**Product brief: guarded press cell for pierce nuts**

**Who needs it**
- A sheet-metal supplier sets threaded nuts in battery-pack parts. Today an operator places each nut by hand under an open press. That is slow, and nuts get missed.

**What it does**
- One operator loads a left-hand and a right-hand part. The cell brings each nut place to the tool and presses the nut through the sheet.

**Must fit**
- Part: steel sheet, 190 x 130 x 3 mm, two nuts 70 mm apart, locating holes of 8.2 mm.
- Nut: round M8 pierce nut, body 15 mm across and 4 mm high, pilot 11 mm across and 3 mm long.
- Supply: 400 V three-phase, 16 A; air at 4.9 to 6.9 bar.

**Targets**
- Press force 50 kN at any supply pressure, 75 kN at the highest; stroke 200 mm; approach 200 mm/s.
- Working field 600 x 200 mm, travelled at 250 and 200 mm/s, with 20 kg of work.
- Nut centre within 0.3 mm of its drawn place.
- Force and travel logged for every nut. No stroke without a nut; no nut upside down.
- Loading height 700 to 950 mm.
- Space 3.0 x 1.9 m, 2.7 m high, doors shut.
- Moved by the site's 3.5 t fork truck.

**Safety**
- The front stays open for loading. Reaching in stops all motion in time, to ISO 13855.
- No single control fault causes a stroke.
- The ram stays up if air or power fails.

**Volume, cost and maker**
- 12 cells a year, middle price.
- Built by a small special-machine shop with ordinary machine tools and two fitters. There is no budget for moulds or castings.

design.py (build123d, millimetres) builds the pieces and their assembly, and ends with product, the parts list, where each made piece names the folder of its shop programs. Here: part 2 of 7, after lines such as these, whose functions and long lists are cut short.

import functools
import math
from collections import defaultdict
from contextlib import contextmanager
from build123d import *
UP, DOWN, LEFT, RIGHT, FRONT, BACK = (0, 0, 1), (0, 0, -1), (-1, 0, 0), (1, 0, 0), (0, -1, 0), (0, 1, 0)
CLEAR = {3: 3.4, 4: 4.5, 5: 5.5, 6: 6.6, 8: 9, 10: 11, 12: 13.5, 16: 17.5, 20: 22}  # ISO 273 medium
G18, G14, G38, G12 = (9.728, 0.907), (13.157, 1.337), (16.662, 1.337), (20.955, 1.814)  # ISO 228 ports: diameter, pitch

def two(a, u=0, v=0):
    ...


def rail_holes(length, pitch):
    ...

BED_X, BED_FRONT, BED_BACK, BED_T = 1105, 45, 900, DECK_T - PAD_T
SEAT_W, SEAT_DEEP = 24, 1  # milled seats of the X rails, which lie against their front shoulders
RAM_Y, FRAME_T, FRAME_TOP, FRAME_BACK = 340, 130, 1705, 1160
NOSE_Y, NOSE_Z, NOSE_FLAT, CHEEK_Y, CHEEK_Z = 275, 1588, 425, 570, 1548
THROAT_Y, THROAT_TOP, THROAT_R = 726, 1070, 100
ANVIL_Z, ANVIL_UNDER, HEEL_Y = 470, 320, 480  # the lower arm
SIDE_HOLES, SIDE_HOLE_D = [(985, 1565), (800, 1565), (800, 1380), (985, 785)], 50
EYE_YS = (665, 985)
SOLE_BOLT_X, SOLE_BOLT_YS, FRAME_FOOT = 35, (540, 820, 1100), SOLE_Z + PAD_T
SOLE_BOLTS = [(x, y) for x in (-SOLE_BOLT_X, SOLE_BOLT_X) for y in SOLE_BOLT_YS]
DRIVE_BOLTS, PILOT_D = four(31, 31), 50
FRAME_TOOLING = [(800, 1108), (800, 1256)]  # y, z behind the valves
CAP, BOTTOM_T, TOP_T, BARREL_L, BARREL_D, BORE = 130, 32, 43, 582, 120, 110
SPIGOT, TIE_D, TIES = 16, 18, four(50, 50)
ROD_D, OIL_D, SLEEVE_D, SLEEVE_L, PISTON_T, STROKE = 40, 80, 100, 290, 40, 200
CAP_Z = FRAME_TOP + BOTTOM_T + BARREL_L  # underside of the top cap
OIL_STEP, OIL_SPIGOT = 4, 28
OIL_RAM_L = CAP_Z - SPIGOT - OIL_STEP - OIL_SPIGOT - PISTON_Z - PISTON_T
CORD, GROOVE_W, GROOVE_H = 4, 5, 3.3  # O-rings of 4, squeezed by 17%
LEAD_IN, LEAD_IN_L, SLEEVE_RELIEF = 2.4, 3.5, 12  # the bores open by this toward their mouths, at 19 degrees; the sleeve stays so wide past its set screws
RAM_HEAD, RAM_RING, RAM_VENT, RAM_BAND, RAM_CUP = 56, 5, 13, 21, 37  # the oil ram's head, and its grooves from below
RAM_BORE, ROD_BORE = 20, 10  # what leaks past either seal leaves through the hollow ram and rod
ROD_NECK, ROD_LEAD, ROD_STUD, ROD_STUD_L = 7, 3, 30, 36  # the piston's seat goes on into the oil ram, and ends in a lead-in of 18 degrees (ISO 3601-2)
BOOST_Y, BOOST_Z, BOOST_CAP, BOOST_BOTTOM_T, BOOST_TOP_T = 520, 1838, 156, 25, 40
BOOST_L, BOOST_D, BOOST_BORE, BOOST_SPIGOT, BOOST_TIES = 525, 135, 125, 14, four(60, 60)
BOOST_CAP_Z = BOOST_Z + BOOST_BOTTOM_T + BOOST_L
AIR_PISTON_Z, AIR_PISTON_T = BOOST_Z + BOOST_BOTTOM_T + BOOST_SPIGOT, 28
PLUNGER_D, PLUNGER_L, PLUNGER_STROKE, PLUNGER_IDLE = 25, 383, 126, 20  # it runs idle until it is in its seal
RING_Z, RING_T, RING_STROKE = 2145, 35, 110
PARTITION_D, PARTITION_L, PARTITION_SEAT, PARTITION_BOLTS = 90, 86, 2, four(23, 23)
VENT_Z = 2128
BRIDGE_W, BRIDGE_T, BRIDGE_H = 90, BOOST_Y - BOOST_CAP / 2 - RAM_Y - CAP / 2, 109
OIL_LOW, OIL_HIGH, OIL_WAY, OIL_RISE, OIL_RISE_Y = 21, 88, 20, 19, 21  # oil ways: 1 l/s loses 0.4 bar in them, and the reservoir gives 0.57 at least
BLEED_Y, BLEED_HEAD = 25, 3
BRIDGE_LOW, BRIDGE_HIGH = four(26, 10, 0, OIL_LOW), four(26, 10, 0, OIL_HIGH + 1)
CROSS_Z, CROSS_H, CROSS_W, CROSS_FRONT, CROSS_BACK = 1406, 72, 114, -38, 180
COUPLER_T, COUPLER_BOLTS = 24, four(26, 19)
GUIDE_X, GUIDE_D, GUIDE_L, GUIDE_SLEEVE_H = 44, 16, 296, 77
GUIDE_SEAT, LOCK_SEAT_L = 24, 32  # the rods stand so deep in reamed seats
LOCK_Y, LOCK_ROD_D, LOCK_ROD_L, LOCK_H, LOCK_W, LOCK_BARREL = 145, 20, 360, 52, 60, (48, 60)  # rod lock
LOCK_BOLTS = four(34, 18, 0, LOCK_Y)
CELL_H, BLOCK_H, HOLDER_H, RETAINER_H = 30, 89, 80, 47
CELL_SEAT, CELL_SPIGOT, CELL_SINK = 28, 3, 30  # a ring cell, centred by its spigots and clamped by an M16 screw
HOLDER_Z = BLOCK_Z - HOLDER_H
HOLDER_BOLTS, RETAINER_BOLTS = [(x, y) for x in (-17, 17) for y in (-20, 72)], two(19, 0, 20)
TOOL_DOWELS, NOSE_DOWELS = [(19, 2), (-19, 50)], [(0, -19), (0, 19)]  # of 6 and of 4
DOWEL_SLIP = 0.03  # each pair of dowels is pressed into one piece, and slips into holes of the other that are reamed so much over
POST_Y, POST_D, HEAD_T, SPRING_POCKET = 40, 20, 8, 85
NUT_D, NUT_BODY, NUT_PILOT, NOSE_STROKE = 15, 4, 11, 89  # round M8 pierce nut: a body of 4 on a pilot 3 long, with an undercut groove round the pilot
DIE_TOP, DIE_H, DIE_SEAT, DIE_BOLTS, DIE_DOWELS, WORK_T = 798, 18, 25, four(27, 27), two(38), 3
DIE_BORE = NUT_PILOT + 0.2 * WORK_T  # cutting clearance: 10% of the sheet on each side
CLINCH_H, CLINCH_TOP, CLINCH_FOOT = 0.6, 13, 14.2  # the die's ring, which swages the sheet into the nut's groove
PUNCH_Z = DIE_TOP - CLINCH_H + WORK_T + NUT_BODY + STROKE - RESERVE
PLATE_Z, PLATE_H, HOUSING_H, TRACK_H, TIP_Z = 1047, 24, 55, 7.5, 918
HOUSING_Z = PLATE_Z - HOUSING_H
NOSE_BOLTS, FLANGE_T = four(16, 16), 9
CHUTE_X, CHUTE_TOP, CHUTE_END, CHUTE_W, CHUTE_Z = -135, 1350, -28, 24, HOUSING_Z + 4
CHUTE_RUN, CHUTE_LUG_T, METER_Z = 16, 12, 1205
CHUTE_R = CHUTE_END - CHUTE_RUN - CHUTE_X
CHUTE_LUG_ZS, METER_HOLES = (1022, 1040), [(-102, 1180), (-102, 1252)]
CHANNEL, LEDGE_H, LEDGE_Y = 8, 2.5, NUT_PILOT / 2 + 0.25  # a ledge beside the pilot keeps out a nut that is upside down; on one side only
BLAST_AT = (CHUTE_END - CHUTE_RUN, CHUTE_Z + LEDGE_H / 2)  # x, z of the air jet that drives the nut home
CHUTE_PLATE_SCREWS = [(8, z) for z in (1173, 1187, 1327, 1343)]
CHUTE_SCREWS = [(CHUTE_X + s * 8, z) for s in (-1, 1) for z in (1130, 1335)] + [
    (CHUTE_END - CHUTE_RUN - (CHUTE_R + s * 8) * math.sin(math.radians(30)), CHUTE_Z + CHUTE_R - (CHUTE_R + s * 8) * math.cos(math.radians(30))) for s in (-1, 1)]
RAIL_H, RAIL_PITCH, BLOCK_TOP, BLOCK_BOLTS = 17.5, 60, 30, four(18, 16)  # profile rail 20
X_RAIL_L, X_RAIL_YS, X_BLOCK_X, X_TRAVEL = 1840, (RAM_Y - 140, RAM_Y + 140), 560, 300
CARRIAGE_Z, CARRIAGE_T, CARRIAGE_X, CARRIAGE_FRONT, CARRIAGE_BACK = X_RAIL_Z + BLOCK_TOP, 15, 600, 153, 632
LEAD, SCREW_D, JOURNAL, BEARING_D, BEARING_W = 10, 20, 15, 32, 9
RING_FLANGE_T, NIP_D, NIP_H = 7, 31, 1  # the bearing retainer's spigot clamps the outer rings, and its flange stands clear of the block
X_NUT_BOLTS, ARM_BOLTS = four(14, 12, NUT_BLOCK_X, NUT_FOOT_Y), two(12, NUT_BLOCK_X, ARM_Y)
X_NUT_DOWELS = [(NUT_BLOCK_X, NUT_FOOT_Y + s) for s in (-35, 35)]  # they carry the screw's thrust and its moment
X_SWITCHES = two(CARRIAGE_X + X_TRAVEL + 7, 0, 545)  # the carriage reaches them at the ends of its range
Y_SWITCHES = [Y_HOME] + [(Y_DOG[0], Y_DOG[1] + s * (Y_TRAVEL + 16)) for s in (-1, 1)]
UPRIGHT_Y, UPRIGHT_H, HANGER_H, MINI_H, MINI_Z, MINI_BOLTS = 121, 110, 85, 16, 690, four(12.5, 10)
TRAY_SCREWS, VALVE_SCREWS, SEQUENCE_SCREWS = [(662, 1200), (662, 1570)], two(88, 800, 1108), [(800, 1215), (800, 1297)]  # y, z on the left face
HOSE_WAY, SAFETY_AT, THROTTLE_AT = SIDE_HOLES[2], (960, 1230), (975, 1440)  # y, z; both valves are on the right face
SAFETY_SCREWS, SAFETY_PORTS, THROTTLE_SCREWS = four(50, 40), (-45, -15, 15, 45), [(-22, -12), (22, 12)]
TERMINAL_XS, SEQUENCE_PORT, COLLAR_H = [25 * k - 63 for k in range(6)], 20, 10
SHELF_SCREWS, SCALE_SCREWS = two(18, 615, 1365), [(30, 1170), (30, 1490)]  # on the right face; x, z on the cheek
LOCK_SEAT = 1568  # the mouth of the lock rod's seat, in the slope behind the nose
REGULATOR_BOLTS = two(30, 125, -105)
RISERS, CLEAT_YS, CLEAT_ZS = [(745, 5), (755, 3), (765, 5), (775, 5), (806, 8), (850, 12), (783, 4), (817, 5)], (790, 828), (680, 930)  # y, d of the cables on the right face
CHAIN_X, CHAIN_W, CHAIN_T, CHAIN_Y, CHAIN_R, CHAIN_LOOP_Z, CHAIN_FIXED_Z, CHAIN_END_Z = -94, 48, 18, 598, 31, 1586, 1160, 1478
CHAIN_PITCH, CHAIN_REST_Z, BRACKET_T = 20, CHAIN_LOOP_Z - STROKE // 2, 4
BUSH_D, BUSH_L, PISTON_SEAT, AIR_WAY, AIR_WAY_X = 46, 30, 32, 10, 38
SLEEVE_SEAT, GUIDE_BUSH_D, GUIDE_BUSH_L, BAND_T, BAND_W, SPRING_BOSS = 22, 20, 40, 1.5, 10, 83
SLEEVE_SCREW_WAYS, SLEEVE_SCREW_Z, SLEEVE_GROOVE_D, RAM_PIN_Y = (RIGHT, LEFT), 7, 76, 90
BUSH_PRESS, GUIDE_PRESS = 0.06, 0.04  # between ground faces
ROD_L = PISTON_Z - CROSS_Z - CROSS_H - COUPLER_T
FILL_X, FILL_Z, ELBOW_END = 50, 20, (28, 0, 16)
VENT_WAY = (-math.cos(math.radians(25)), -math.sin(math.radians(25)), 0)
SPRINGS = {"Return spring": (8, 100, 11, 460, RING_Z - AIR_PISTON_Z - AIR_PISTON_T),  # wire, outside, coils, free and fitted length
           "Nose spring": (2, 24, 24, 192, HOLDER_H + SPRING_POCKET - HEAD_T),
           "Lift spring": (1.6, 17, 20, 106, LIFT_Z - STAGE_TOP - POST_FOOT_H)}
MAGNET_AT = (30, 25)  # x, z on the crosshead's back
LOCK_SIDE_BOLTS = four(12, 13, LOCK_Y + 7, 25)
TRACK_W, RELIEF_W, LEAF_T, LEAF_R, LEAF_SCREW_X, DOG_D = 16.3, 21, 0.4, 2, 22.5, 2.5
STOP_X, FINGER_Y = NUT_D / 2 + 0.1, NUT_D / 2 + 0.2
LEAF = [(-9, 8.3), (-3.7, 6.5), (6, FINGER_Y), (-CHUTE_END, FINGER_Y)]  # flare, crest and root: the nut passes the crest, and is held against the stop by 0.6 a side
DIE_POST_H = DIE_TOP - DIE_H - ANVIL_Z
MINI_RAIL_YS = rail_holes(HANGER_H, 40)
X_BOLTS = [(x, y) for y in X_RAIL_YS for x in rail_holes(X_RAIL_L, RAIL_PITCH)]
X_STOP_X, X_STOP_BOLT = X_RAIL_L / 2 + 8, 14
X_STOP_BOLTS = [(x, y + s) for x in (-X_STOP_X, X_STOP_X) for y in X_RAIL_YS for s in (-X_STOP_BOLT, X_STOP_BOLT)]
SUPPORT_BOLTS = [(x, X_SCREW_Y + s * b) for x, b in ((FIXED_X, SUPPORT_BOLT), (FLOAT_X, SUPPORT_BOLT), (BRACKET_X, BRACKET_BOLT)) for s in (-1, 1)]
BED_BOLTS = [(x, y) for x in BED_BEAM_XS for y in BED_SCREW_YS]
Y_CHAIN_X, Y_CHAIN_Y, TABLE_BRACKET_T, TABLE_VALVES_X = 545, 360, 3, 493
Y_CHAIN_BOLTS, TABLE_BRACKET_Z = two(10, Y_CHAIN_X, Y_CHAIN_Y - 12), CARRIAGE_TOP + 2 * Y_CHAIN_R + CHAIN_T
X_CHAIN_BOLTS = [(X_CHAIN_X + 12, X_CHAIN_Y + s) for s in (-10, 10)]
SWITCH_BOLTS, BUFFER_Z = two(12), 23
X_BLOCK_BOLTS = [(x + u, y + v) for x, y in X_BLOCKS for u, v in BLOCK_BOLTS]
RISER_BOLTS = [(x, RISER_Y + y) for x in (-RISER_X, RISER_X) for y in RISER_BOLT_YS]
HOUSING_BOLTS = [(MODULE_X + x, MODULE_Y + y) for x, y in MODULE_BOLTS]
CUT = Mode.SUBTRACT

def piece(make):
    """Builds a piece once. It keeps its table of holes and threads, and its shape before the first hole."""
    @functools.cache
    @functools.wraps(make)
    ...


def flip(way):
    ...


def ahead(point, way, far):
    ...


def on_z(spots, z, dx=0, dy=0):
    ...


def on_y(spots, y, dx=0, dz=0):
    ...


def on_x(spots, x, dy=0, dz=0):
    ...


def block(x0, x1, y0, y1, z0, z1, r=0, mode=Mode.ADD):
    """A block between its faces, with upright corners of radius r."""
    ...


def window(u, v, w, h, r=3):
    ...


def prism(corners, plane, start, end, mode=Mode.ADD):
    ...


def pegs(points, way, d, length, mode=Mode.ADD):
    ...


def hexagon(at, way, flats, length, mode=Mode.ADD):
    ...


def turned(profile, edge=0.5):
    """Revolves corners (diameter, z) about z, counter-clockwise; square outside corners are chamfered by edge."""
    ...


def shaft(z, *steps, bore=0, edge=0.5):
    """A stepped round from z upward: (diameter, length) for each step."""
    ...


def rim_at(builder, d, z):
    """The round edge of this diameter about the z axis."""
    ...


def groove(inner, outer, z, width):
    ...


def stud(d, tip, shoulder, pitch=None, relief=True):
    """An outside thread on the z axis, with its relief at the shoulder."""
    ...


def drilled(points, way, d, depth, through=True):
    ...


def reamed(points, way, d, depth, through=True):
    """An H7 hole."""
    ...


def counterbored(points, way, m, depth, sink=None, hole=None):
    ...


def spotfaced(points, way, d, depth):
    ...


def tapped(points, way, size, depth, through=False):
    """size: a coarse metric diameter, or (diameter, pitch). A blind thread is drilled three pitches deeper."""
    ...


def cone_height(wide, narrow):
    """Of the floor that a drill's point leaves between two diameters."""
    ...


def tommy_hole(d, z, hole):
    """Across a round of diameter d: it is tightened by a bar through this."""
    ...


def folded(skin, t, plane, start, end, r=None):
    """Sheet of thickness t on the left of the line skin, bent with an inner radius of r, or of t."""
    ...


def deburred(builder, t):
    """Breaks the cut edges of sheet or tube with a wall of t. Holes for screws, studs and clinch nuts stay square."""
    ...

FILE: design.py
# ---------------------------------------------------------------- C-frame and what it carries
@piece
def make_c_frame():
    half = FRAME_T / 2
    with BuildPart() as frame:  # foot, anvil, drive seat and the nose's underside are milled in one clamping
        prism([(HEEL_Y, FRAME_FOOT), (FRAME_BACK, FRAME_FOOT), (FRAME_BACK, FRAME_TOP, 40), (NOSE_Y, FRAME_TOP), (NOSE_Y, NOSE_Z), (NOSE_FLAT, NOSE_Z, 30), (CHEEK_Y, CHEEK_Z, 12),
               (CHEEK_Y, THROAT_TOP), (THROAT_Y, THROAT_TOP, THROAT_R), (THROAT_Y, ANVIL_Z, THROAT_R), (NOSE_Y, ANVIL_Z), (NOSE_Y, ANVIL_UNDER), (HEEL_Y, ANVIL_UNDER, 40)],
              Plane.YZ, -half, half)
        drilled(on_x(SIDE_HOLES, -half), RIGHT, SIDE_HOLE_D, FRAME_T)
        drilled(on_x(FRAME_TOOLING, -half), RIGHT, 20, FRAME_T)
        drilled([(0, RAM_Y, FRAME_TOP)], DOWN, PILOT_D, FRAME_TOP - NOSE_Z)
        drilled(on_z(DRIVE_BOLTS, FRAME_TOP, 0, RAM_Y), DOWN, CLEAR[16], FRAME_TOP - NOSE_Z)
        reamed(on_z(two(GUIDE_X), NOSE_Z, 0, RAM_Y), UP, GUIDE_D, GUIDE_SEAT, False)
        tapped(on_z(two(GUIDE_X), NOSE_Z + GUIDE_SEAT, 0, RAM_Y), UP, 12, 28)
        reamed([(0, RAM_Y + LOCK_Y, LOCK_SEAT)], UP, LOCK_ROD_D, LOCK_SEAT_L, False)
        tapped([(0, RAM_Y + LOCK_Y, LOCK_SEAT + LOCK_SEAT_L)], UP, 16, 34)
        tapped([(0, y, FRAME_TOP) for y in EYE_YS], DOWN, 20, 35)  # for lifting eyes
        tapped(on_z(SOLE_BOLTS, FRAME_FOOT), UP, 20, 36)
        drilled([(0, RAM_Y, ANVIL_UNDER)], UP, 22, ANVIL_Z - ANVIL_UNDER)  # slug way
        tapped(on_z(DIE_BOLTS, ANVIL_Z, 0, RAM_Y), DOWN, 8, 18)
        reamed(on_z(DIE_DOWELS, ANVIL_Z, 0, RAM_Y), DOWN, 8, 15, False)
        tapped(on_x(TRAY_SCREWS + VALVE_SCREWS + SEQUENCE_SCREWS, -half), RIGHT, 5, 14)
        tapped(on_x(SHELF_SCREWS, half) + on_x(SAFETY_SCREWS, half, *SAFETY_AT), LEFT, 6, 14)
        tapped(on_x(THROTTLE_SCREWS, half, *THROTTLE_AT), LEFT, 5, 14)
        tapped([(half, y, z) for y in CLEAT_YS for z in CLEAT_ZS], LEFT, 5, 14)
        tapped(on_y(SCALE_SCREWS, CHEEK_Y), BACK, 5, 14)
    return frame.part


@piece
def make_cable_clamp():
    with BuildPart() as clamp:  # on the frame's right face x = 0; the cables run along z
        block(0, 17, 737, 861, -8, 8, 2)
        for y, d in RISERS:
            pegs([(8, y, -8)], UP, d, 16, CUT)
        drilled([(17, y, 0) for y in CLEAT_YS], LEFT, CLEAR[5], 17)
    return clamp.part


@piece
def make_valve_terminal():
    with BuildPart() as valves:  # on the frame's face z = 0
        block(-100, 100, -42, 42, 0, 24, 2)
        for k in range(6):
            block(-75 + 25 * k, -51.5 + 25 * k, -42, 42, 24, 50, 2)
        pegs([(x, 22, 50) for x in TERMINAL_XS], DOWN, 7, 1, CUT)
        pegs([(x, -42, 37) for x in TERMINAL_XS] + [(x, -42, 12) for x in (-88, 88)], FRONT, 14, COLLAR_H)  # push-in ports, supply and bus plug
        drilled(on_z(two(88), 24), DOWN, CLEAR[5], 24)
    return valves.part


@piece
def make_sequence_valve():
    with BuildPart() as valve:
        block(-16, 16, -54, 54, 0, 8, 3)
        block(-28, 28, -26, 26, 0, 36, 4)
        pegs([(0, -52, 22)], BACK, 22, 104)
        pegs(on_y(two(SEQUENCE_PORT, 0, 22), 26), BACK, 16, COLLAR_H)  # push-in ports
        pegs([(0, 0, 36)], UP, 34, 12)
        pegs([(0, 0, 48)], UP, 18, 10)
        pegs([(0, -41, 8), (0, 41, 8)], UP, 10, 30, CUT)
        drilled([(0, -41, 8), (0, 41, 8)], DOWN, CLEAR[5], 8)
    return valve.part


@piece
def make_safety_valve():
    with BuildPart() as valve:  # on the frame's face z = 0; ports above and below, two solenoids with their switches in front
        block(-60, 60, -55, 55, 0, 50, 3)
        for x in (-22, 22):
            block(x - 17, x + 17, -25, 25, 50, 88, 3)
        pegs([(x, 55, 35) for x in SAFETY_PORTS], BACK, 20, COLLAR_H)
        pegs([(x, -55, 35) for x in SAFETY_PORTS[2:]], FRONT, 16, COLLAR_H)
        pegs([(x, -55, 32) for x in SAFETY_PORTS[:2]], FRONT, 26, 55)  # silencers
        pegs([(-60, 0, 14)], LEFT, 14, COLLAR_H)
        counterbored(on_z(SAFETY_SCREWS, 50), DOWN, 6, 50, 10)
        tapped([(60, 0, 25)], LEFT, G38, 10)  # on the inlet, for the relief valve
    return valve.part


@piece
def make_relief_valve():
    with BuildPart() as valve:
        shaft(-8, (G38[0], 8), (22, 48), (14, 10))
        hexagon((0, 0, 0), UP, 24, 12)
        stud(G38[0], -8, 0, G38[1], False)
    return valve.part


@piece
def make_throttle():
    with BuildPart() as valve:  # on the frame's face z = 0; the air flows along y, and the pilot leaves toward -x
        block(-30, 30, -30, 30, 0, 30, 3)
        for way in (FRONT, BACK):
            pegs([ahead((0, 0, 15), way, 30)], way, 20, COLLAR_H)
        pegs([(-30, 15, 15)], LEFT, 10, COLLAR_H)
        shaft(30, (18, 6), (8, 10), (16, 8))
        counterbored(on_z(THROTTLE_SCREWS, 30), DOWN, 5, 30, 10)
    return valve.part


@piece
def make_regulator_shelf():
    with BuildPart() as shelf:  # from the frame's right face, top at z = 0
        folded([(178, 0), (0, 0), (0, -50)], 5, Plane.XZ, -35, 135)
        block(-1, 14, -135, -40, -51, 1, mode=CUT)
        pegs(on_x(two(18, 0, -28), 0), RIGHT, CLEAR[6], 5, CUT)
        tapped(on_z(REGULATOR_BOLTS, 0), DOWN, 5, 5, True)
    return shelf.part


@piece
def make_regulator():
    with BuildPart() as unit:
        block(-38, 38, -20, 20, 0, 5, 3)
        block(-22, 45, -22, 22, 8, 56, 3)
        block(-18, 18, -18, 18, 5, 8)
        pegs([(22, -22, 26)], FRONT, 30, 10)
        pegs([(22, -32, 26)], BACK, 25, 2, CUT)
        block(-20, 20, 22, 85, 35, 100, 4)
        pegs([(45, 0, 42)], RIGHT, 14, 16)
        pegs(on_z(two(30), 5), UP, 10, 52, CUT)
        drilled(on_z(two(30), 5), DOWN, CLEAR[5], 5)
    return unit.part


@piece
def make_carrier_tray():
    back = CHAIN_Y + CHAIN_R + CHAIN_T / 2
    with BuildPart() as tray:
        folded([(-122, back - 20), (-122, back), (-FRAME_T / 2, back), (-FRAME_T / 2, 680)], 2, Plane.XY, CHAIN_FIXED_Z - 3, 1612)
        pegs(on_x(TRAY_SCREWS, -FRAME_T / 2), LEFT, CLEAR[5], 2, CUT)
        pegs(on_y(two(10, CHAIN_X, CHAIN_FIXED_Z + 12), back), BACK, CLEAR[4], 2, CUT)
    return tray.part


@piece
def make_carrier_run(length):
    """The links of a cable carrier that always lie straight, along x; the end link is screwed down by its -y face."""
    t, w = CHAIN_T / 2, CHAIN_W / 2
    with BuildPart() as run:
        block(0, length, -t, t, -w, w)
        block(0, length, 2 - t, t - 2, 3 - w, w - 3, mode=CUT)
        for x in range(CHAIN_PITCH + 4, length - 4, CHAIN_PITCH):
            block(x, x + 1, -t, t, -w, 1 - w, mode=CUT)
            block(x, x + 1, -t, t, w - 1, w, mode=CUT)
        block(4, 20, -t, 4 - t, -w, w)  # with two steel nuts
        tapped([(12, -t, z) for z in (-10, 10)], BACK, 4, 4, True)
    return run.part


@piece
def make_transducer():
    with BuildPart() as scale_bar:  # along z, its back on y = 0
        block(-15, 15, -5, 0, -170, 170)
        block(-15, 15, -22, 0, -150, 150, 3)
        drilled([(0, -5, -160), (0, -5, 160)], BACK, CLEAR[5], 5)
    return scale_bar.part


@piece
def make_transducer_magnet():
    with BuildPart() as magnet:
        block(-18, 18, 0, 26, -10, 10, 2)
        counterbored(on_y(two(10), 26), FRONT, 4, 26, 16)
    return magnet.part


# ---------------------------------------------------------------- working cylinder
def square_cap(side, z0, z1, r=3):
    block(-side / 2, side / 2, -side / 2, side / 2, z0, z1, r)


def band_groove(bore, z):
    groove(bore - 2 * BAND_T, bore, z, BAND_W)


def seal_groove(bore, z):
    groove(bore - 2 * GROOVE_H, bore, z, GROOVE_W)


def honed_tube(outer, bore, low, high, relief=0):
    """With a lead-in for the seals at each mouth; the upper one lies behind a relief."""
    mouth = bore + LEAD_IN
    turned([(mouth, low), (outer, low), (outer, high), (mouth, high), *[(mouth, high - relief)] * bool(relief), (bore, high - relief - LEAD_IN_L), (bore, low + LEAD_IN_L)], 0)


@piece
def make_rod_cap():
    top = BOTTOM_T + SPIGOT
    with BuildPart() as cap:
        square_cap(CAP, 0, BOTTOM_T)
        shaft(BOTTOM_T - 2, (BORE - 0.06, SPIGOT + 2), edge=1)
        shaft(-15, (PILOT_D - 0.1, 17), edge=1)
        pegs([(0, 0, -15)], UP, ROD_D + 0.5, top + 15, CUT)
        pegs([(0, 0, top)], DOWN, BUSH_D, BUSH_L, CUT)
        groove(ROD_D, 50, 4, 8)  # U-cup 40 x 50 x 7
        groove(ROD_D, 45, -11, 4)  # wiper
        seal_groove(BORE, BOTTOM_T + 5)
        tapped(on_z(TIES, BOTTOM_T), DOWN, 16, BOTTOM_T, True)
        tapped(on_z(DRIVE_BOLTS, 0), UP, 16, 26)
        tapped([(CAP / 2, 0, BOTTOM_T / 2)], LEFT, G38, 10)  # return air
        drilled([(CAP / 2, 0, BOTTOM_T / 2)], LEFT, AIR_WAY, 32, False)
        drilled([(AIR_WAY_X, 0, top)], DOWN, AIR_WAY, top - BOTTOM_T / 2, False)
    return cap.part


@piece
def make_rod_bush():
    with BuildPart() as bush:
        shaft(0, (BUSH_D + BUSH_PRESS, BUSH_L), bore=ROD_D + 0.1 + BUSH_PRESS)  # the bore closes as it is pressed in
    return bush.part


@piece
def make_oil_cap():
    low = -SPIGOT - OIL_STEP - OIL_SPIGOT
    with BuildPart() as cap:
        square_cap(CAP, 0, TOP_T)
        shaft(low, (OIL_D - 0.05, OIL_SPIGOT), (OIL_D + 6, OIL_STEP), (BORE - 0.06, SPIGOT + 2), edge=1)
        seal_groove(BORE, -10)
        seal_groove(OIL_D, low + 4)
        groove(SLEEVE_GROOVE_D, OIL_D, -SPIGOT - OIL_STEP - SLEEVE_SCREW_Z - 3.25, 6.5)  # the sleeve hangs in it by its set screws
        counterbored(on_z(TIES, TOP_T), DOWN, 12, TOP_T)
        drilled([(0, 0, low)], UP, OIL_RISE, OIL_LOW - low + 2, False)
        drilled([(0, CAP / 2, OIL_LOW)], FRONT, OIL_WAY, CAP / 2, False)
        tapped(on_y(BRIDGE_LOW, CAP / 2), FRONT, 10, 20)
        tapped([(CAP / 2, 0, TOP_T / 2)], LEFT, G38, 10)  # approach air
        drilled([(CAP / 2, 0, TOP_T / 2)], LEFT, AIR_WAY, 22, False)
        drilled([(47, 0, -SPIGOT)], UP, 7, SPIGOT + TOP_T / 2, False)
    return cap.part


@piece
def make_work_barrel():
    with BuildPart() as barrel:
        honed_tube(BARREL_D, BORE, 0, BARREL_L)
    return barrel.part


@piece
def make_oil_sleeve():
    with BuildPart() as sleeve:
        honed_tube(SLEEVE_D, OIL_D, -SLEEVE_L, 0, SLEEVE_RELIEF)
        for way in SLEEVE_SCREW_WAYS:
            tapped([ahead((0, 0, -SLEEVE_SCREW_Z), way, SLEEVE_D / 2)], flip(way), 6, (SLEEVE_D - OIL_D - LEAD_IN) / 2 + 0.3, True)
    return sleeve.part


@piece
def make_tie_rod(length):
    with BuildPart() as rod:  # 1 short of the cap, so that the barrel is clamped
        shaft(-24, (16, 24), (TIE_D, length - 1), edge=0.8)
        stud(16, -24, 0)
        tapped([(0, 0, length - 1)], DOWN, 12, 28)
    return rod.part


def make_work_tie_rod():
    return make_tie_rod(BARREL_L)


def make_intensifier_tie_rod():
    return make_tie_rod(BOOST_L)


@piece
def make_piston_rod():
    neck = ROD_L + PISTON_T + ROD_NECK
    tip = neck + ROD_STUD_L
    with BuildPart() as rod:  # hollow: the room between the oil ram's seals breathes through it and its tommy hole
        turned([(ROD_BORE, -23), (20, -23), (20, 0), (ROD_D - 2, 0), (ROD_D, ROD_LEAD), (ROD_D, ROD_L),  # lead-in for the rod seal and the wiper
                (PISTON_SEAT, ROD_L), (PISTON_SEAT, neck - ROD_LEAD), (ROD_STUD, neck), (ROD_STUD, tip), (ROD_BORE, tip)], 1)  # lead-in for both O-rings
        stud(20, -23, 0, 1.5)
        stud(ROD_STUD, tip, neck, 2)
        tommy_hole(ROD_D, 12, 8)
    return rod.part


@piece
def make_work_piston():
    with BuildPart() as piston:
        shaft(0, (BORE - 0.5, PISTON_T), bore=PISTON_SEAT + 0.05, edge=1)
        seal_groove(BORE, 26)
        band_groove(BORE, 8)
        groove(PISTON_SEAT, PISTON_SEAT + 3.2, 18, 2.5)  # O-ring on the rod
    return piston.part


@piece
def make_oil_ram():
    head, thread = OIL_RAM_L - RAM_HEAD, ROD_NECK + ROD_STUD_L + 5
    with BuildPart() as ram:
        shaft(0, (56, head), (OIL_D - 0.3, RAM_HEAD), edge=1)
        groove(65, OIL_D, head + RAM_CUP, 10.05)  # U-cup 65 x 80 x 10 holds the oil
        band_groove(OIL_D, head + RAM_BAND)
        groove(OIL_D - 4, OIL_D, head + RAM_VENT, 5)  # vented, so that no air gets into the oil
        seal_groove(OIL_D, head + RAM_RING)  # O-ring holds the air
        pegs([(0, 0, 0)], UP, PISTON_SEAT + 3.2, 2.5, CUT)  # O-ring on the rod
        pegs([(0, 0, 0)], UP, PISTON_SEAT + 0.1, ROD_NECK + 1, CUT)
        tapped([(0, 0, 0)], UP, (ROD_STUD, 2), thread)
        drilled([(0, 0, thread)], UP, RAM_BORE, head + RAM_VENT + 6 - thread, False)
        drilled([(OIL_D / 2 - 2, 0, head + RAM_VENT + 2.5)], LEFT, 4, 30, False)
        for way in (FRONT, BACK):  # for a pin spanner
            drilled([ahead((0, 0, 70), way, 28)], flip(way), 10, 10, False)
    return ram.part


@piece
def make_bridge():
    with BuildPart() as bridge:  # its front face on y = 0
        block(-BRIDGE_W / 2, BRIDGE_W / 2, 0, BRIDGE_T, 0, BRIDGE_H)
        counterbored(on_y(BRIDGE_HIGH, 0), BACK, 10, BRIDGE_T)
        counterbored(on_y(BRIDGE_LOW, BRIDGE_T), FRONT, 10, BRIDGE_T)
        drilled([(0, BRIDGE_T, OIL_HIGH)], FRONT, OIL_WAY, BRIDGE_T - OIL_RISE_Y + 3, False)
        spotfaced([(0, 0, OIL_HIGH)], BACK, 23, 3)
        tapped([(0, 3, OIL_HIGH)], BACK, G38, 11)
        drilled([(0, 0, OIL_LOW)], BACK, OIL_WAY, OIL_RISE_Y + 2, False)
        drilled([(0, OIL_RISE_Y, 0)], UP, OIL_RISE, OIL_HIGH - 2, False)
        tapped([(0, OIL_RISE_Y, 0)], UP, G12, 12)
        spotfaced([(0, BLEED_Y, BRIDGE_H)], DOWN, 15, BLEED_HEAD)  # bleed valve, at the high-pressure room's highest point
        tapped([(0, BLEED_Y, BRIDGE_H - BLEED_HEAD)], DOWN, G18, BRIDGE_H - BLEED_HEAD - OIL_HIGH - 8, True)
        spotfaced([(0, 0, OIL_LOW)], BACK, 27, 1.5)  # O-rings 23 x 2
        spotfaced([(0, BRIDGE_T, OIL_HIGH)], FRONT, 27, 1.5)
    return bridge.part


# ---------------------------------------------------------------- intensifier
@piece
def make_intensifier_head():
    half = BOOST_CAP / 2
    with BuildPart() as cap:
        square_cap(BOOST_CAP, 0, BOOST_TOP_T, 10)
        shaft(-BOOST_SPIGOT, (BOOST_BORE - 0.06, BOOST_SPIGOT + 2), edge=1)
        seal_groove(BOOST_BORE, -9)
        pegs([(0, 0, -BOOST_SPIGOT)], UP, PARTITION_D, PARTITION_SEAT, CUT)  # centres the partition
        tapped(on_z(BOOST_TIES, 0), UP, 16, 27)
        tapped(on_z(PARTITION_BOLTS, PARTITION_SEAT - BOOST_SPIGOT), UP, 8, 16)
        spotfaced([(0, 0, -BOOST_SPIGOT)], UP, 28, BOOST_SPIGOT + 26)
        drilled([(0, -half, OIL_HIGH + CAP_Z - BOOST_CAP_Z)], BACK, OIL_WAY, half - 10, False)
        tapped(on_y(BRIDGE_HIGH, -half, 0, CAP_Z - BOOST_CAP_Z), BACK, 10, 20)
        tapped([(half, 0, FILL_Z)], LEFT, G14, 11)  # fill valve, to the reservoir
        drilled([(half, 0, FILL_Z)], LEFT, 6, half - FILL_X + 2, False)
        drilled([(FILL_X, 0, -BOOST_SPIGOT)], UP, 6, BOOST_SPIGOT + FILL_Z, False)
        tapped([(0, half, FILL_Z)], FRONT, G14, 11)  # gauge, to the high-pressure room
        drilled([(0, half, FILL_Z)], FRONT, 8, half - 12, False)
    return cap.part


@piece
def make_intensifier_foot():
    top = BOOST_BOTTOM_T + BOOST_SPIGOT
    with BuildPart() as cap:
        square_cap(BOOST_CAP, 0, BOOST_BOTTOM_T, 10)
        shaft(BOOST_BOTTOM_T - 2, (BOOST_BORE - 0.06, BOOST_SPIGOT + 2), edge=1)
        seal_groove(BOOST_BORE, BOOST_BOTTOM_T + 4)
        pegs([(0, 0, top)], DOWN, 100, 3, CUT)  # lets the air under the piston
        counterbored(on_z(BOOST_TIES, 0), UP, 12, BOOST_BOTTOM_T)
        tapped([(BOOST_CAP / 2, 0, BOOST_BOTTOM_T / 2)], LEFT, G38, 10)  # power air
        drilled([(BOOST_CAP / 2, 0, BOOST_BOTTOM_T / 2)], LEFT, AIR_WAY, 44, False)
        drilled([(AIR_WAY_X, 0, top - 3)], DOWN, AIR_WAY, top - 3 - BOOST_BOTTOM_T / 2, False)
    return cap.part


@piece
def make_intensifier_barrel():
    with BuildPart() as barrel:
        honed_tube(BOOST_D, BOOST_BORE, 0, BOOST_L)
        drilled([ahead((0, 0, VENT_Z - BOOST_Z - BOOST_BOTTOM_T), VENT_WAY, BOOST_D / 2)], flip(VENT_WAY), 11, 6)  # the spring room breathes here
    return barrel.part


@piece
def make_partition():
    d = PARTITION_D - 0.1
    with BuildPart() as partition:  # a funnel leads the plunger into its seal
        turned([(34, 0), (d, 0), (d, PARTITION_L - 0.5), (d - 1, PARTITION_L), (40, PARTITION_L), (40, PARTITION_L - 2.3), (28, PARTITION_L - 2.3), (28, 22), (PLUNGER_D + 0.2, 22),
                (PLUNGER_D + 0.2, 5)], 0)
        groove(PLUNGER_D, 33, 9, 6)  # U-cup 25 x 33 x 5
        counterbored(on_z(PARTITION_BOLTS, 0), UP, 8, PARTITION_L)
    return partition.part


@piece
def make_air_piston():
    with BuildPart() as piston:
        shaft(0, (BOOST_BORE - 0.5, AIR_PISTON_T), (SPRING_BOSS, 8), edge=1)  # the boss centres the spring
        seal_groove(BOOST_BORE, 3)
        band_groove(BOOST_BORE, 13)
        tapped([(0, 0, AIR_PISTON_T + 8)], DOWN, 12, 25)
    return piston.part


@piece
def make_plunger():
    with BuildPart() as plunger:
        turned([(0, -22), (12, -22), (12, 0), (PLUNGER_D, 0), (PLUNGER_D, PLUNGER_L - 12), (PLUNGER_D - 3, PLUNGER_L - 8), (0, PLUNGER_L - 8)], 0.8)
        stud(12, -22, 0)
        tommy_hole(PLUNGER_D, 12, 6)
    return plunger.part


@piece
def make_reservoir_piston():
    with BuildPart() as piston:
        shaft(-8, (SPRING_BOSS, 8), (BOOST_BORE - 0.5, RING_T), bore=PLUNGER_D + 0.1)
        seal_groove(BOOST_BORE, 24)
        band_groove(BOOST_BORE, 7)
        groove(PLUNGER_D, 33, 22, 6)
    return piston.part


@piece
def make_spring(name):
    wire, outside, _, _, fitted = SPRINGS[name]
    with BuildPart() as spring:
        shaft(0, (outside, fitted), bore=outside - 2 * wire, edge=0)
    return spring.part


def make_return_spring():
    return make_spring("Return spring")


def make_nose_spring():
    return make_spring("Nose spring")


def make_lift_spring():
    return make_spring("Lift spring")


@piece
def make_gauge():
    with BuildPart() as gauge:
        shaft(-9, (G14[0], 9), (14, 12), (40, 22))
        hexagon((0, 0, 0), UP, 17, 8)
        stud(G14[0], -9, 0, G14[1], False)
    return gauge.part


@piece
def make_fill_valve():
    with BuildPart() as valve:
        shaft(-9, (G14[0], 9), (12, 18))
        hexagon((0, 0, 0), UP, 17, 7)
        stud(G14[0], -9, 0, G14[1], False)
    return valve.part


# ---------------------------------------------------------------- head
@piece
def make_rod_coupler():
    with BuildPart() as coupler:
        block(-42, 42, -30, 30, 0, COUPLER_T)
        pegs(on_z(two(GUIDE_X), 0), UP, 28, COUPLER_T, CUT)
        tapped([(0, 0, COUPLER_T)], DOWN, (20, 1.5), COUPLER_T, True)
        counterbored(on_z(COUPLER_BOLTS, COUPLER_T), DOWN, 8, COUPLER_T)
    return coupler.part

@piece
def make_crosshead():
    with BuildPart() as head:
        block(-CROSS_W / 2, CROSS_W / 2, CROSS_FRONT, CROSS_BACK, 0, CROSS_H)
        pegs([(0, 0, 0)], UP, CELL_SEAT, CELL_SPIGOT + 0.5, CUT)
        tapped(on_z(COUPLER_BOLTS, CROSS_H), DOWN, 8, 17)
        drilled(on_z(two(GUIDE_X), CROSS_H), DOWN, GUIDE_D + 1, CROSS_H)
        reamed(on_z(two(GUIDE_X), CROSS_H), DOWN, SLEEVE_SEAT, 21, False)
        drilled([(0, LOCK_Y, CROSS_H)], DOWN, LOCK_BARREL[0] + 2, CROSS_H)
        tapped(on_z(LOCK_BOLTS, CROSS_H), DOWN, 8, 18)
        tapped([(0, 0, CELL_SPIGOT + 0.5)], UP, 16, 32)
        drilled([(0, RAM_PIN_Y, CROSS_H)], DOWN, 12, CROSS_H - 24, False)
        reamed([(0, RAM_PIN_Y, 0)], UP, 10, 24)  # a dowel keeps the ram block from turning on the load cell
        tapped(on_y(two(23, 0, 42), CROSS_FRONT), BACK, 12, 12)
        tapped(on_y(two(10, *MAGNET_AT), CROSS_BACK), FRONT, 4, 9)
    return head.part


@piece
def make_guide_sleeve():
    with BuildPart() as sleeve:
        top = GUIDE_SLEEVE_H
        turned([(GUIDE_D + 1, -20), (SLEEVE_SEAT + GUIDE_PRESS, -20), (SLEEVE_SEAT + GUIDE_PRESS, 0), (26, 0), (26, top), (GUIDE_BUSH_D, top), (GUIDE_BUSH_D, top - GUIDE_BUSH_L),
                (GUIDE_D + 1, top - GUIDE_BUSH_L)])
    return sleeve.part


@piece
def make_guide_bush():
    with BuildPart() as bush:
        shaft(0, (GUIDE_BUSH_D + GUIDE_PRESS, GUIDE_BUSH_L), bore=GUIDE_D + 0.05 + GUIDE_PRESS)
    return bush.part


def seated_rod(d, length, seat, m):
    """Ground h6 shafting that hangs from z = 0. It is its own pilot in a reamed seat, and its stud draws it onto the seat's floor."""
    floor = seat + cone_height(d - 0.5, m)
    turned([(0, -length), (d, -length), (d, seat - 1), (d - 0.5, seat), (m, floor), (m, seat + 2 * m), (0, seat + 2 * m)], 0.8)
    stud(m, seat + 2 * m, floor)


@piece
def make_guide_rod():
    with BuildPart() as rod:
        seated_rod(GUIDE_D, GUIDE_L, GUIDE_SEAT, 12)
        tommy_hole(GUIDE_D, -12, 5)
    return rod.part


@piece
def make_lock_rod():
    with BuildPart() as rod:
        seated_rod(LOCK_ROD_D, LOCK_ROD_L, LOCK_SEAT_L, 16)
        tommy_hole(LOCK_ROD_D, -12, 6)
    return rod.part


@piece
def make_rod_lock():
    d, deep = LOCK_BARREL
    with BuildPart() as lock:  # its screws are tightened with the rod in it
        block(-CROSS_W / 2, CROSS_W / 2, LOCK_Y - LOCK_W / 2, LOCK_Y + LOCK_W / 2, 0, LOCK_H, 2)
        pegs([(0, LOCK_Y, -deep)], UP, d, deep + LOCK_H + 8)
        drilled([(0, LOCK_Y, LOCK_H + 8)], DOWN, LOCK_ROD_D + 0.2, deep + LOCK_H + 8)
        drilled([(-35, LOCK_Y - LOCK_W / 2, LOCK_H / 2)], BACK, 10, 3, False)
        counterbored(on_z(LOCK_BOLTS, LOCK_H), DOWN, 8, LOCK_H, 10)
        tapped(on_x(LOCK_SIDE_BOLTS, -CROSS_W / 2), RIGHT, 5, 10)
    return lock.part


@piece
def make_carrier_bracket():
    face = CHAIN_Y - CHAIN_R - CHAIN_T / 2 - RAM_Y
    with BuildPart() as bracket:
        folded([(-CROSS_W / 2, LOCK_Y - 22), (-CROSS_W / 2, face), (-124, face)], BRACKET_T, Plane.XY, 0, LOCK_H)
        pegs(on_x(LOCK_SIDE_BOLTS, -CROSS_W / 2), LEFT, CLEAR[5], BRACKET_T, CUT)
        for z in (12, LOCK_H - 12):
            prism([(CHAIN_X + x, z + h, 2.2) for x, h in ((-17, -2.25), (17, -2.25), (17, 2.25), (-17, 2.25))], Plane.XZ, -face, BRACKET_T - face, CUT)
    return bracket.part


@piece
def make_load_cell():
    with BuildPart() as cell:
        shaft(-CELL_SPIGOT, (CELL_SEAT - 0.03, CELL_SPIGOT), (50, CELL_H), (CELL_SEAT - 0.03, CELL_SPIGOT), bore=CLEAR[16])
        pegs([(20, 12, CELL_H / 2)], BACK, 8, 18)
    return cell.part


@piece
def make_ram_block():
    with BuildPart() as ram_block:
        block(-60, 60, -32, 110, 0, BLOCK_H)
        pegs([(0, 0, BLOCK_H)], DOWN, CELL_SEAT, CELL_SPIGOT + 0.5, CUT)
        counterbored([(0, 0, 0)], UP, 16, BLOCK_H, CELL_SINK)
        reamed(on_z(TOOL_DOWELS, 0), UP, 6, 11, False)
        drilled([(4, -32, BLOCK_H - 6)], BACK, 4, 6, False)
        drilled(on_z(two(GUIDE_X), BLOCK_H), DOWN, GUIDE_D + 1, BLOCK_H)
        drilled([(0, RAM_PIN_Y, BLOCK_H)], DOWN, 10.2, 15, False)
        spotfaced([(0, POST_Y, 0)], UP, 25, SPRING_POCKET)
        tapped(on_z(HOLDER_BOLTS, 0), UP, 8, 20)
    return ram_block.part


@piece
def make_punch_holder():
    with BuildPart() as holder:
        block(-27, 27, -32, 85, 0, HOLDER_H)
        drilled([(0, POST_Y, 0)], UP, 25, HOLDER_H)
        counterbored(on_z(HOLDER_BOLTS, 0), UP, 8, HOLDER_H, 14)
        tapped(on_z(RETAINER_BOLTS, 0), UP, 8, 16)
        reamed(on_z(TOOL_DOWELS, 0), UP, 6 + DOWEL_SLIP, 11, False)
        reamed(on_z(TOOL_DOWELS, HOLDER_H), DOWN, 6 + DOWEL_SLIP, 11, False)
    return holder.part


@piece
def make_punch_retainer():
    with BuildPart() as retainer:
        block(-28, 28, -25, 63, 0, RETAINER_H)
        reamed([(0, 0, RETAINER_H)], DOWN, NUT_D, RETAINER_H)
        spotfaced([(0, 0, RETAINER_H)], DOWN, 21, HEAD_T)
        reamed([(0, POST_Y, RETAINER_H)], DOWN, POST_D, RETAINER_H)
        counterbored(on_z(RETAINER_BOLTS, 0), UP, 8, RETAINER_H, 9)
        reamed(on_z(TOOL_DOWELS, RETAINER_H), DOWN, 6, 11, False)
        drilled([(8, -25, 29)], BACK, 4, 6, False)
        drilled([(-28, 56, z) for z in (6, 18)], RIGHT, 4, 6, False)
    return retainer.part


@piece
def make_punch():
    with BuildPart() as punch:
        shaft(0, (NUT_D - 0.04, HOLDER_Z - PUNCH_Z - HEAD_T), (20, HEAD_T))
    return punch.part


@piece
def make_nose_post():
    with BuildPart() as post:  # its head ends the nose's travel
        shaft(-8, (13.98, 8), (POST_D - 0.05, HOLDER_Z - PLATE_Z - PLATE_H), (24, HEAD_T))
        tapped([(0, 0, -8)], UP, 8, 20)
    return post.part


@piece
def make_nose_plate():
    with BuildPart() as plate:
        block(-25, 25, -30, 65, 0, PLATE_H, 5)
        reamed([(0, 0, PLATE_H)], DOWN, NUT_D, PLATE_H)
        counterbored([(0, POST_Y, 0)], UP, 8, PLATE_H)
        spotfaced([(0, POST_Y, PLATE_H)], DOWN, 14, 9)
        counterbored(on_z(NOSE_BOLTS, PLATE_H), DOWN, 4, PLATE_H)
        reamed(on_z(NOSE_DOWELS, 0), UP, 4 + DOWEL_SLIP, 9, False)
        drilled([(0, -30, 14)], BACK, 4, 5, False)
    return plate.part


@piece
def make_finger_housing():
    with BuildPart() as housing:
        block(CHUTE_END, -CHUTE_END, -25, 25, 0, HOUSING_H)
        block(CHUTE_END, -CHUTE_END, -TRACK_W / 2, TRACK_W / 2, 0, TRACK_H, mode=CUT)
        block(-13, 18, -RELIEF_W / 2, RELIEF_W / 2, 0, TRACK_H, 3.5, CUT)  # the fingers open into this
        drilled([(0, 0, HOUSING_H)], DOWN, NUT_D + 0.5, HOUSING_H - TRACK_H)
        tapped(on_z(NOSE_BOLTS, HOUSING_H), DOWN, 4, 12)
        tapped(on_z(NOSE_BOLTS, 0), UP, 4, 12)
        reamed(on_z(NOSE_DOWELS, HOUSING_H), DOWN, 4, 9, False)
        reamed(on_z(NOSE_DOWELS, 0), UP, 4, 9, False)
        tapped([(CHUTE_END, 0, z - HOUSING_Z) for z in CHUTE_LUG_ZS], RIGHT, 6, 11)
        for way in (FRONT, BACK):
            tapped([ahead((LEAF_SCREW_X, 0, TRACK_H / 2), way, 25)], flip(way), 4, 25 - TRACK_W / 2, True)
    return housing.part


@piece
def make_nut_stop():
    with BuildPart() as stop:
        block(STOP_X, -CHUTE_END, -FINGER_Y, FINGER_Y, 0, TRACK_H)
        tapped([(-CHUTE_END, 0, TRACK_H / 2)], LEFT, (4, 0.5), -CHUTE_END - STOP_X, True)
        for way in (FRONT, BACK):  # the dogs of two set screws pin it, and the fingers with it
            drilled([ahead((LEAF_SCREW_X, 0, TRACK_H / 2), way, FINGER_Y)], flip(way), DOG_D, 2.5, False)
    return stop.part


@piece
def make_nut_finger():
    with BuildPart() as finger:
        folded(LEAF, LEAF_T, Plane.XY, 0.5 - TRACK_H / 2, TRACK_H / 2 - 0.5, LEAF_R)
        pegs([(LEAF_SCREW_X, FINGER_Y, 0)], BACK, DOG_D + 0.1, LEAF_T, CUT)
    return finger.part


@piece
def make_nut_sensor():
    with BuildPart() as sensor:
        shaft(0, (4, 27), edge=0.2)
        stud(4, 0, 27, 0.5, False)
    return sensor.part


@piece
def make_nose_tube():
    length = HOUSING_Z - TIP_Z
    with BuildPart() as tube:
        shaft(-length, (20, length - FLANGE_T), (56, FLANGE_T), bore=NUT_D + 0.2)
        fillet(rim_at(tube, 20, -FLANGE_T), 2)
        drilled(on_z(NOSE_BOLTS, -FLANGE_T), UP, CLEAR[4], FLANGE_T)
        reamed(on_z(NOSE_DOWELS, -FLANGE_T), UP, 4 + DOWEL_SLIP, FLANGE_T)
    return tube.part


def chute_band(width, ledge=0):
    """The chute's line seen from the front, so wide, less a ledge on its outer side: down, round a quarter, into the housing."""
    h, out = width / 2, width / 2 - ledge
    return [(CHUTE_X - out, CHUTE_TOP), (CHUTE_X - out, CHUTE_Z - out, CHUTE_R + out), (CHUTE_END, CHUTE_Z - out), (CHUTE_END, CHUTE_Z + h),
            (CHUTE_X + h, CHUTE_Z + h, CHUTE_R - h), (CHUTE_X + h, CHUTE_TOP)]


@piece
def make_chute():
    h = CHUTE_W / 2
    band = chute_band(CHUTE_W)
    with BuildPart() as chute:  # filled at its top, by hand or by the tube of a feeder outside the cell
        prism(band[:3] + [(CHUTE_END, PLATE_Z), (CHUTE_END - CHUTE_LUG_T, PLATE_Z), (CHUTE_END - CHUTE_LUG_T, CHUTE_Z + h, 3.5)] + band[4:], Plane.XZ, -12, 8)
        wall = CHUTE_X + h  # with a lug for the escapement
        prism([(CHUTE_X, 1150), (wall, 1150), (wall, 1158, 3.5), (-88, 1158, 3), (-88, 1300, 3), (wall, 1300, 3.5), (wall, 1308), (CHUTE_X, 1308)], Plane.XZ, -12, -6)
        prism(chute_band(CHANNEL), Plane.XZ, -LEDGE_Y, 8, CUT)
        prism(chute_band(CHANNEL, LEDGE_H), Plane.XZ, -8, 8, CUT)
        tapped(on_y([BLAST_AT], 12), FRONT, 3, 4, True)
        tapped(on_x(CHUTE_PLATE_SCREWS, CHUTE_X - h), RIGHT, 3, 7)
        tapped(on_y(CHUTE_SCREWS, -8), BACK, 3, 8)
        tapped(on_y(METER_HOLES, 6), BACK, 5, 6, True)
        drilled([(CHUTE_END, 0, z) for z in CHUTE_LUG_ZS], LEFT, CLEAR[6], CHUTE_LUG_T)
        drilled([(CHUTE_X + h, 0, z) for z in (METER_Z, METER_Z + 2 + 1.5 * NUT_D)], LEFT, 4, h - 4)  # one pin stops the lowest nut, the other holds the next
    return chute.part


@piece
def make_chute_cover():
    with BuildPart() as cover:
        prism(chute_band(CHUTE_W), Plane.XZ, 8, 10)
        for z in (1160, 1205, 1250, 1295):  # sight slots
            prism([(CHUTE_X + x, z + h, 2.4) for x, h in ((-2.5, -16), (2.5, -16), (2.5, 16), (-2.5, 16))], Plane.XZ, 8, 10, CUT)
        with BuildSketch(Plane.XZ.offset(8)):
            with Locations((CHUTE_END - CHUTE_RUN, CHUTE_Z + CHUTE_R)):
                with PolarLocations(CHUTE_R, 3, 190, 99):
                    SlotOverall(22, 5, rotation=90)
        extrude(amount=2, mode=CUT)
        pegs(on_y(CHUTE_SCREWS, -8), FRONT, CLEAR[3], 2, CUT)
        deburred(cover, 2)
    return cover.part


@piece
def make_chute_plate():
    side = CHUTE_X - CHUTE_W / 2
    with BuildPart() as plate:
        prism([(-22, 1128), (22, 1128), (22, CHUTE_TOP + 3, 8), (-22, CHUTE_TOP + 3, 8)], Plane.YZ, side - 2, side)
        pegs(on_x(CHUTE_PLATE_SCREWS, side), LEFT, CLEAR[3], 2, CUT)
    return plate.part


@piece
def make_blast_nozzle():
    with BuildPart() as nozzle:  # its tip is flush with the channel's wall
        shaft(-4, (3, 4), (8, 14), edge=0.3)
        hexagon((0, 0, 0), UP, 8, 4)
        stud(3, -4, 0, relief=False)
    return nozzle.part


@piece
def make_escapement():
    with BuildPart() as unit:
        block(CHUTE_X + CHUTE_W / 2 + 0.5, -88, -14, 6, 1158, 1300, 2)
        counterbored(on_y(METER_HOLES, -14), BACK, 5, 20)
    return unit.part


# ---------------------------------------------------------------- die
@piece
def make_die_post():
    with BuildPart() as post:  # slim where the cross plate and the lift frame pass
        shaft(0, (94, 16), (56, 104), (36, DIE_POST_H - 120), edge=1)
        pegs([(0, 0, DIE_POST_H)], DOWN, DIE_SEAT, 22, CUT)
        chamfer(rim_at(post, DIE_SEAT, DIE_POST_H), 1)
        drilled([(0, 0, 0)], UP, 22, DIE_POST_H / 2, False)
        drilled([(0, 0, DIE_POST_H)], DOWN, 20, DIE_POST_H / 2)
        drilled(on_z(DIE_BOLTS, 0), UP, CLEAR[8], 16)
        reamed(on_z(DIE_DOWELS, 0), UP, 8 + DOWEL_SLIP, 16)
        tapped([(0, -18, DIE_POST_H - 11)], BACK, 5, 5.8, True)
    return post.part


@piece
def make_die():
    seat, face = DIE_SEAT - 0.03, DIE_H - CLINCH_H
    with BuildPart() as die:  # the bore's rim cuts the slug, and stays sharp
        turned([(DIE_BORE, -20), (seat, -20), (seat, 0), (32, 0), (32, face), (CLINCH_FOOT, face), (CLINCH_TOP, DIE_H), (DIE_BORE, DIE_H)], 0)
        chamfer(rim_at(die, seat, -20) + rim_at(die, 32, face), 0.5)
        fillet(rim_at(die, seat, 0), 1)
        drilled([(0, 0, -20)], UP, 13, 20 + DIE_H - 5, False)  # the slugs fall free below a land of 4.5
    return die.part


# ---------------------------------------------------------------- slides
def rail_section(w, h, waist, play=0):
    a, n = w / 2 + play, waist / 2 + play
    side = [(a, -play), (a, 0.45 * h), (n, 0.58 * h), (n, 0.68 * h), (a, 0.8 * h), (a, h + play)]
    return side + [(-y, z) for y, z in side[::-1]]


@piece
def make_rail(length):
    with BuildPart() as rail:  # profile rail 20, along x
        prism(rail_section(20, RAIL_H, 14.6), Plane.YZ, -length / 2, length / 2)
        counterbored([(x, 0, RAIL_H) for x in rail_holes(length, RAIL_PITCH)], DOWN, 5, RAIL_H, 8.5)
    return rail.part


@piece
def make_rail_block():
    with BuildPart() as carriage:
        block(-25.25, 25.25, -22, 22, 4.6, BLOCK_TOP)
        block(-38.75, 38.75, -21.3, 21.3, 4.6, BLOCK_TOP - 1.3)
        prism(rail_section(20, RAIL_H, 14.6, 0.1), Plane.YZ, -40, 40, CUT)
        tapped(on_z(BLOCK_BOLTS, BLOCK_TOP), DOWN, 5, 8, True)
    return carriage.part


@piece
def make_mini_rail():
    with BuildPart() as rail:  # miniature rail 15, along y
        prism(rail_section(15, 10, 12.6), Plane.XZ, -HANGER_H / 2, HANGER_H / 2)
        counterbored([(0, y, 10) for y in MINI_RAIL_YS], DOWN, 3, 10, 4.5)
    return rail.part


@piece
def make_mini_block():
    with BuildPart() as carriage:
        block(-16, 16, -13.35, 13.35, 4, MINI_H)
        block(-15.5, 15.5, -21, 21, 4, MINI_H - 0.6)
        prism(rail_section(15, 10, 12.6, 0.1), Plane.XZ, -22, 22, CUT)
        tapped(on_z(MINI_BOLTS, MINI_H), DOWN, 3, 5, True)
    return carriage.part


@piece
def make_slide_bed():
    x, front, back, notch = BED_X - 1, BED_FRONT + 1, BED_BACK - 1, FRAME_T / 2 + 3
    seat_end = X_RAIL_L / 2 + 8
    with BuildPart() as bed:
        prism([(-x, front, 8), (x, front, 8), (x, back, 8), (notch, back, 3), (notch, 640, 10), (-notch, 640, 10), (-notch, back, 3), (-x, back, 8)], Plane.XY, 0, BED_T)
        pegs([(0, RAM_Y, 0)], UP, 104, BED_T, CUT)
        prism(window(Y_CHAIN_X, Y_CHAIN_BOLTS[0][1], 36, 16, 6), Plane.XY, 0, BED_T, CUT)  # a key reaches the Y carrier's screws through this
        for y in X_RAIL_YS:
            block(-seat_end, seat_end, y - 10, y - 10 + SEAT_W, BED_T - SEAT_DEEP, BED_T, 7.5, CUT)
        tapped(on_z(X_BOLTS, BED_T - SEAT_DEEP), DOWN, 5, BED_T - SEAT_DEEP, True)
        tapped(on_z(X_STOP_BOLTS, BED_T), DOWN, 5, BED_T, True)
        tapped(on_z(SUPPORT_BOLTS, BED_T), DOWN, 8, BED_T, True)
        tapped([p for x, y in X_SWITCHES for p in on_z(SWITCH_BOLTS, BED_T, x, y)], DOWN, 4, BED_T, True)
        counterbored(on_z(BED_BOLTS, BED_T), DOWN, 6, BED_T)
        drilled(on_z(X_CHAIN_BOLTS, BED_T), DOWN, CLEAR[4], BED_T)
    return bed.part


@piece
def make_x_stop():
    with BuildPart() as stop:
        block(-8, 8, -21, 21, 0, 29)
        counterbored([(0, s, 29) for s in (-X_STOP_BOLT, X_STOP_BOLT)], DOWN, 5, 29)
        tapped([(-8, 0, BUFFER_Z)], RIGHT, 4, 16, True)
    return stop.part


@piece
def make_buffer(length):
    with BuildPart() as buffer:
        shaft(-8, (4, 8), (10, length), edge=0.5)
        stud(4, -8, 0, relief=False)
    return buffer.part


@piece
def make_proximity_switch():
    with BuildPart() as switch:
        block(-18, 18, -9, 9, 0, 10, 2)
        block(-7, 7, -9, 9, 10, 27, 2)
        drilled(on_z(SWITCH_BOLTS, 10), DOWN, CLEAR[4], 10)
    return switch.part


@piece
def make_carriage_plate():
    with BuildPart() as plate:
        block(-CARRIAGE_X, CARRIAGE_X, CARRIAGE_FRONT, CARRIAGE_BACK, 0, CARRIAGE_T, 5)
        block(-X_TRAVEL - 38, X_TRAVEL + 38, RAM_Y - 90, RAM_Y + 90, 0, CARRIAGE_T, 20, CUT)  # the die post stands in this window
        counterbored(on_z(X_BLOCK_BOLTS, CARRIAGE_T), DOWN, 5, CARRIAGE_T)
        tapped(on_z(RISER_BOLTS + HOUSING_BOLTS, CARRIAGE_T), DOWN, 6, CARRIAGE_T, True)
        tapped(on_z(X_NUT_BOLTS, CARRIAGE_T), DOWN, 8, CARRIAGE_T, True)
        reamed(on_z(X_NUT_DOWELS, CARRIAGE_T), DOWN, 10, CARRIAGE_T)
        drilled(on_z(Y_CHAIN_BOLTS, CARRIAGE_T), DOWN, CLEAR[4], CARRIAGE_T)
        tapped([p for x, y in Y_SWITCHES for p in on_z(SWITCH_BOLTS, CARRIAGE_T, x, y)], DOWN, 4, CARRIAGE_T, True)
    return plate.part


@piece
def make_ball_screw(thread):
    with BuildPart() as screw:  # the fixed shoulder on z = 0
        shaft(-55, (12, 28), (JOURNAL, 27), (SCREW_D, thread), (JOURNAL, 13))
        groove(14.3, JOURNAL, thread + BEARING_W, 1.1)
        stud(JOURNAL, -27, NIP_H - 2 * BEARING_W, 1, False)  # the thread runs on under the bearing
        stud(SCREW_D, 0, thread, LEAD, False)
    return screw.part
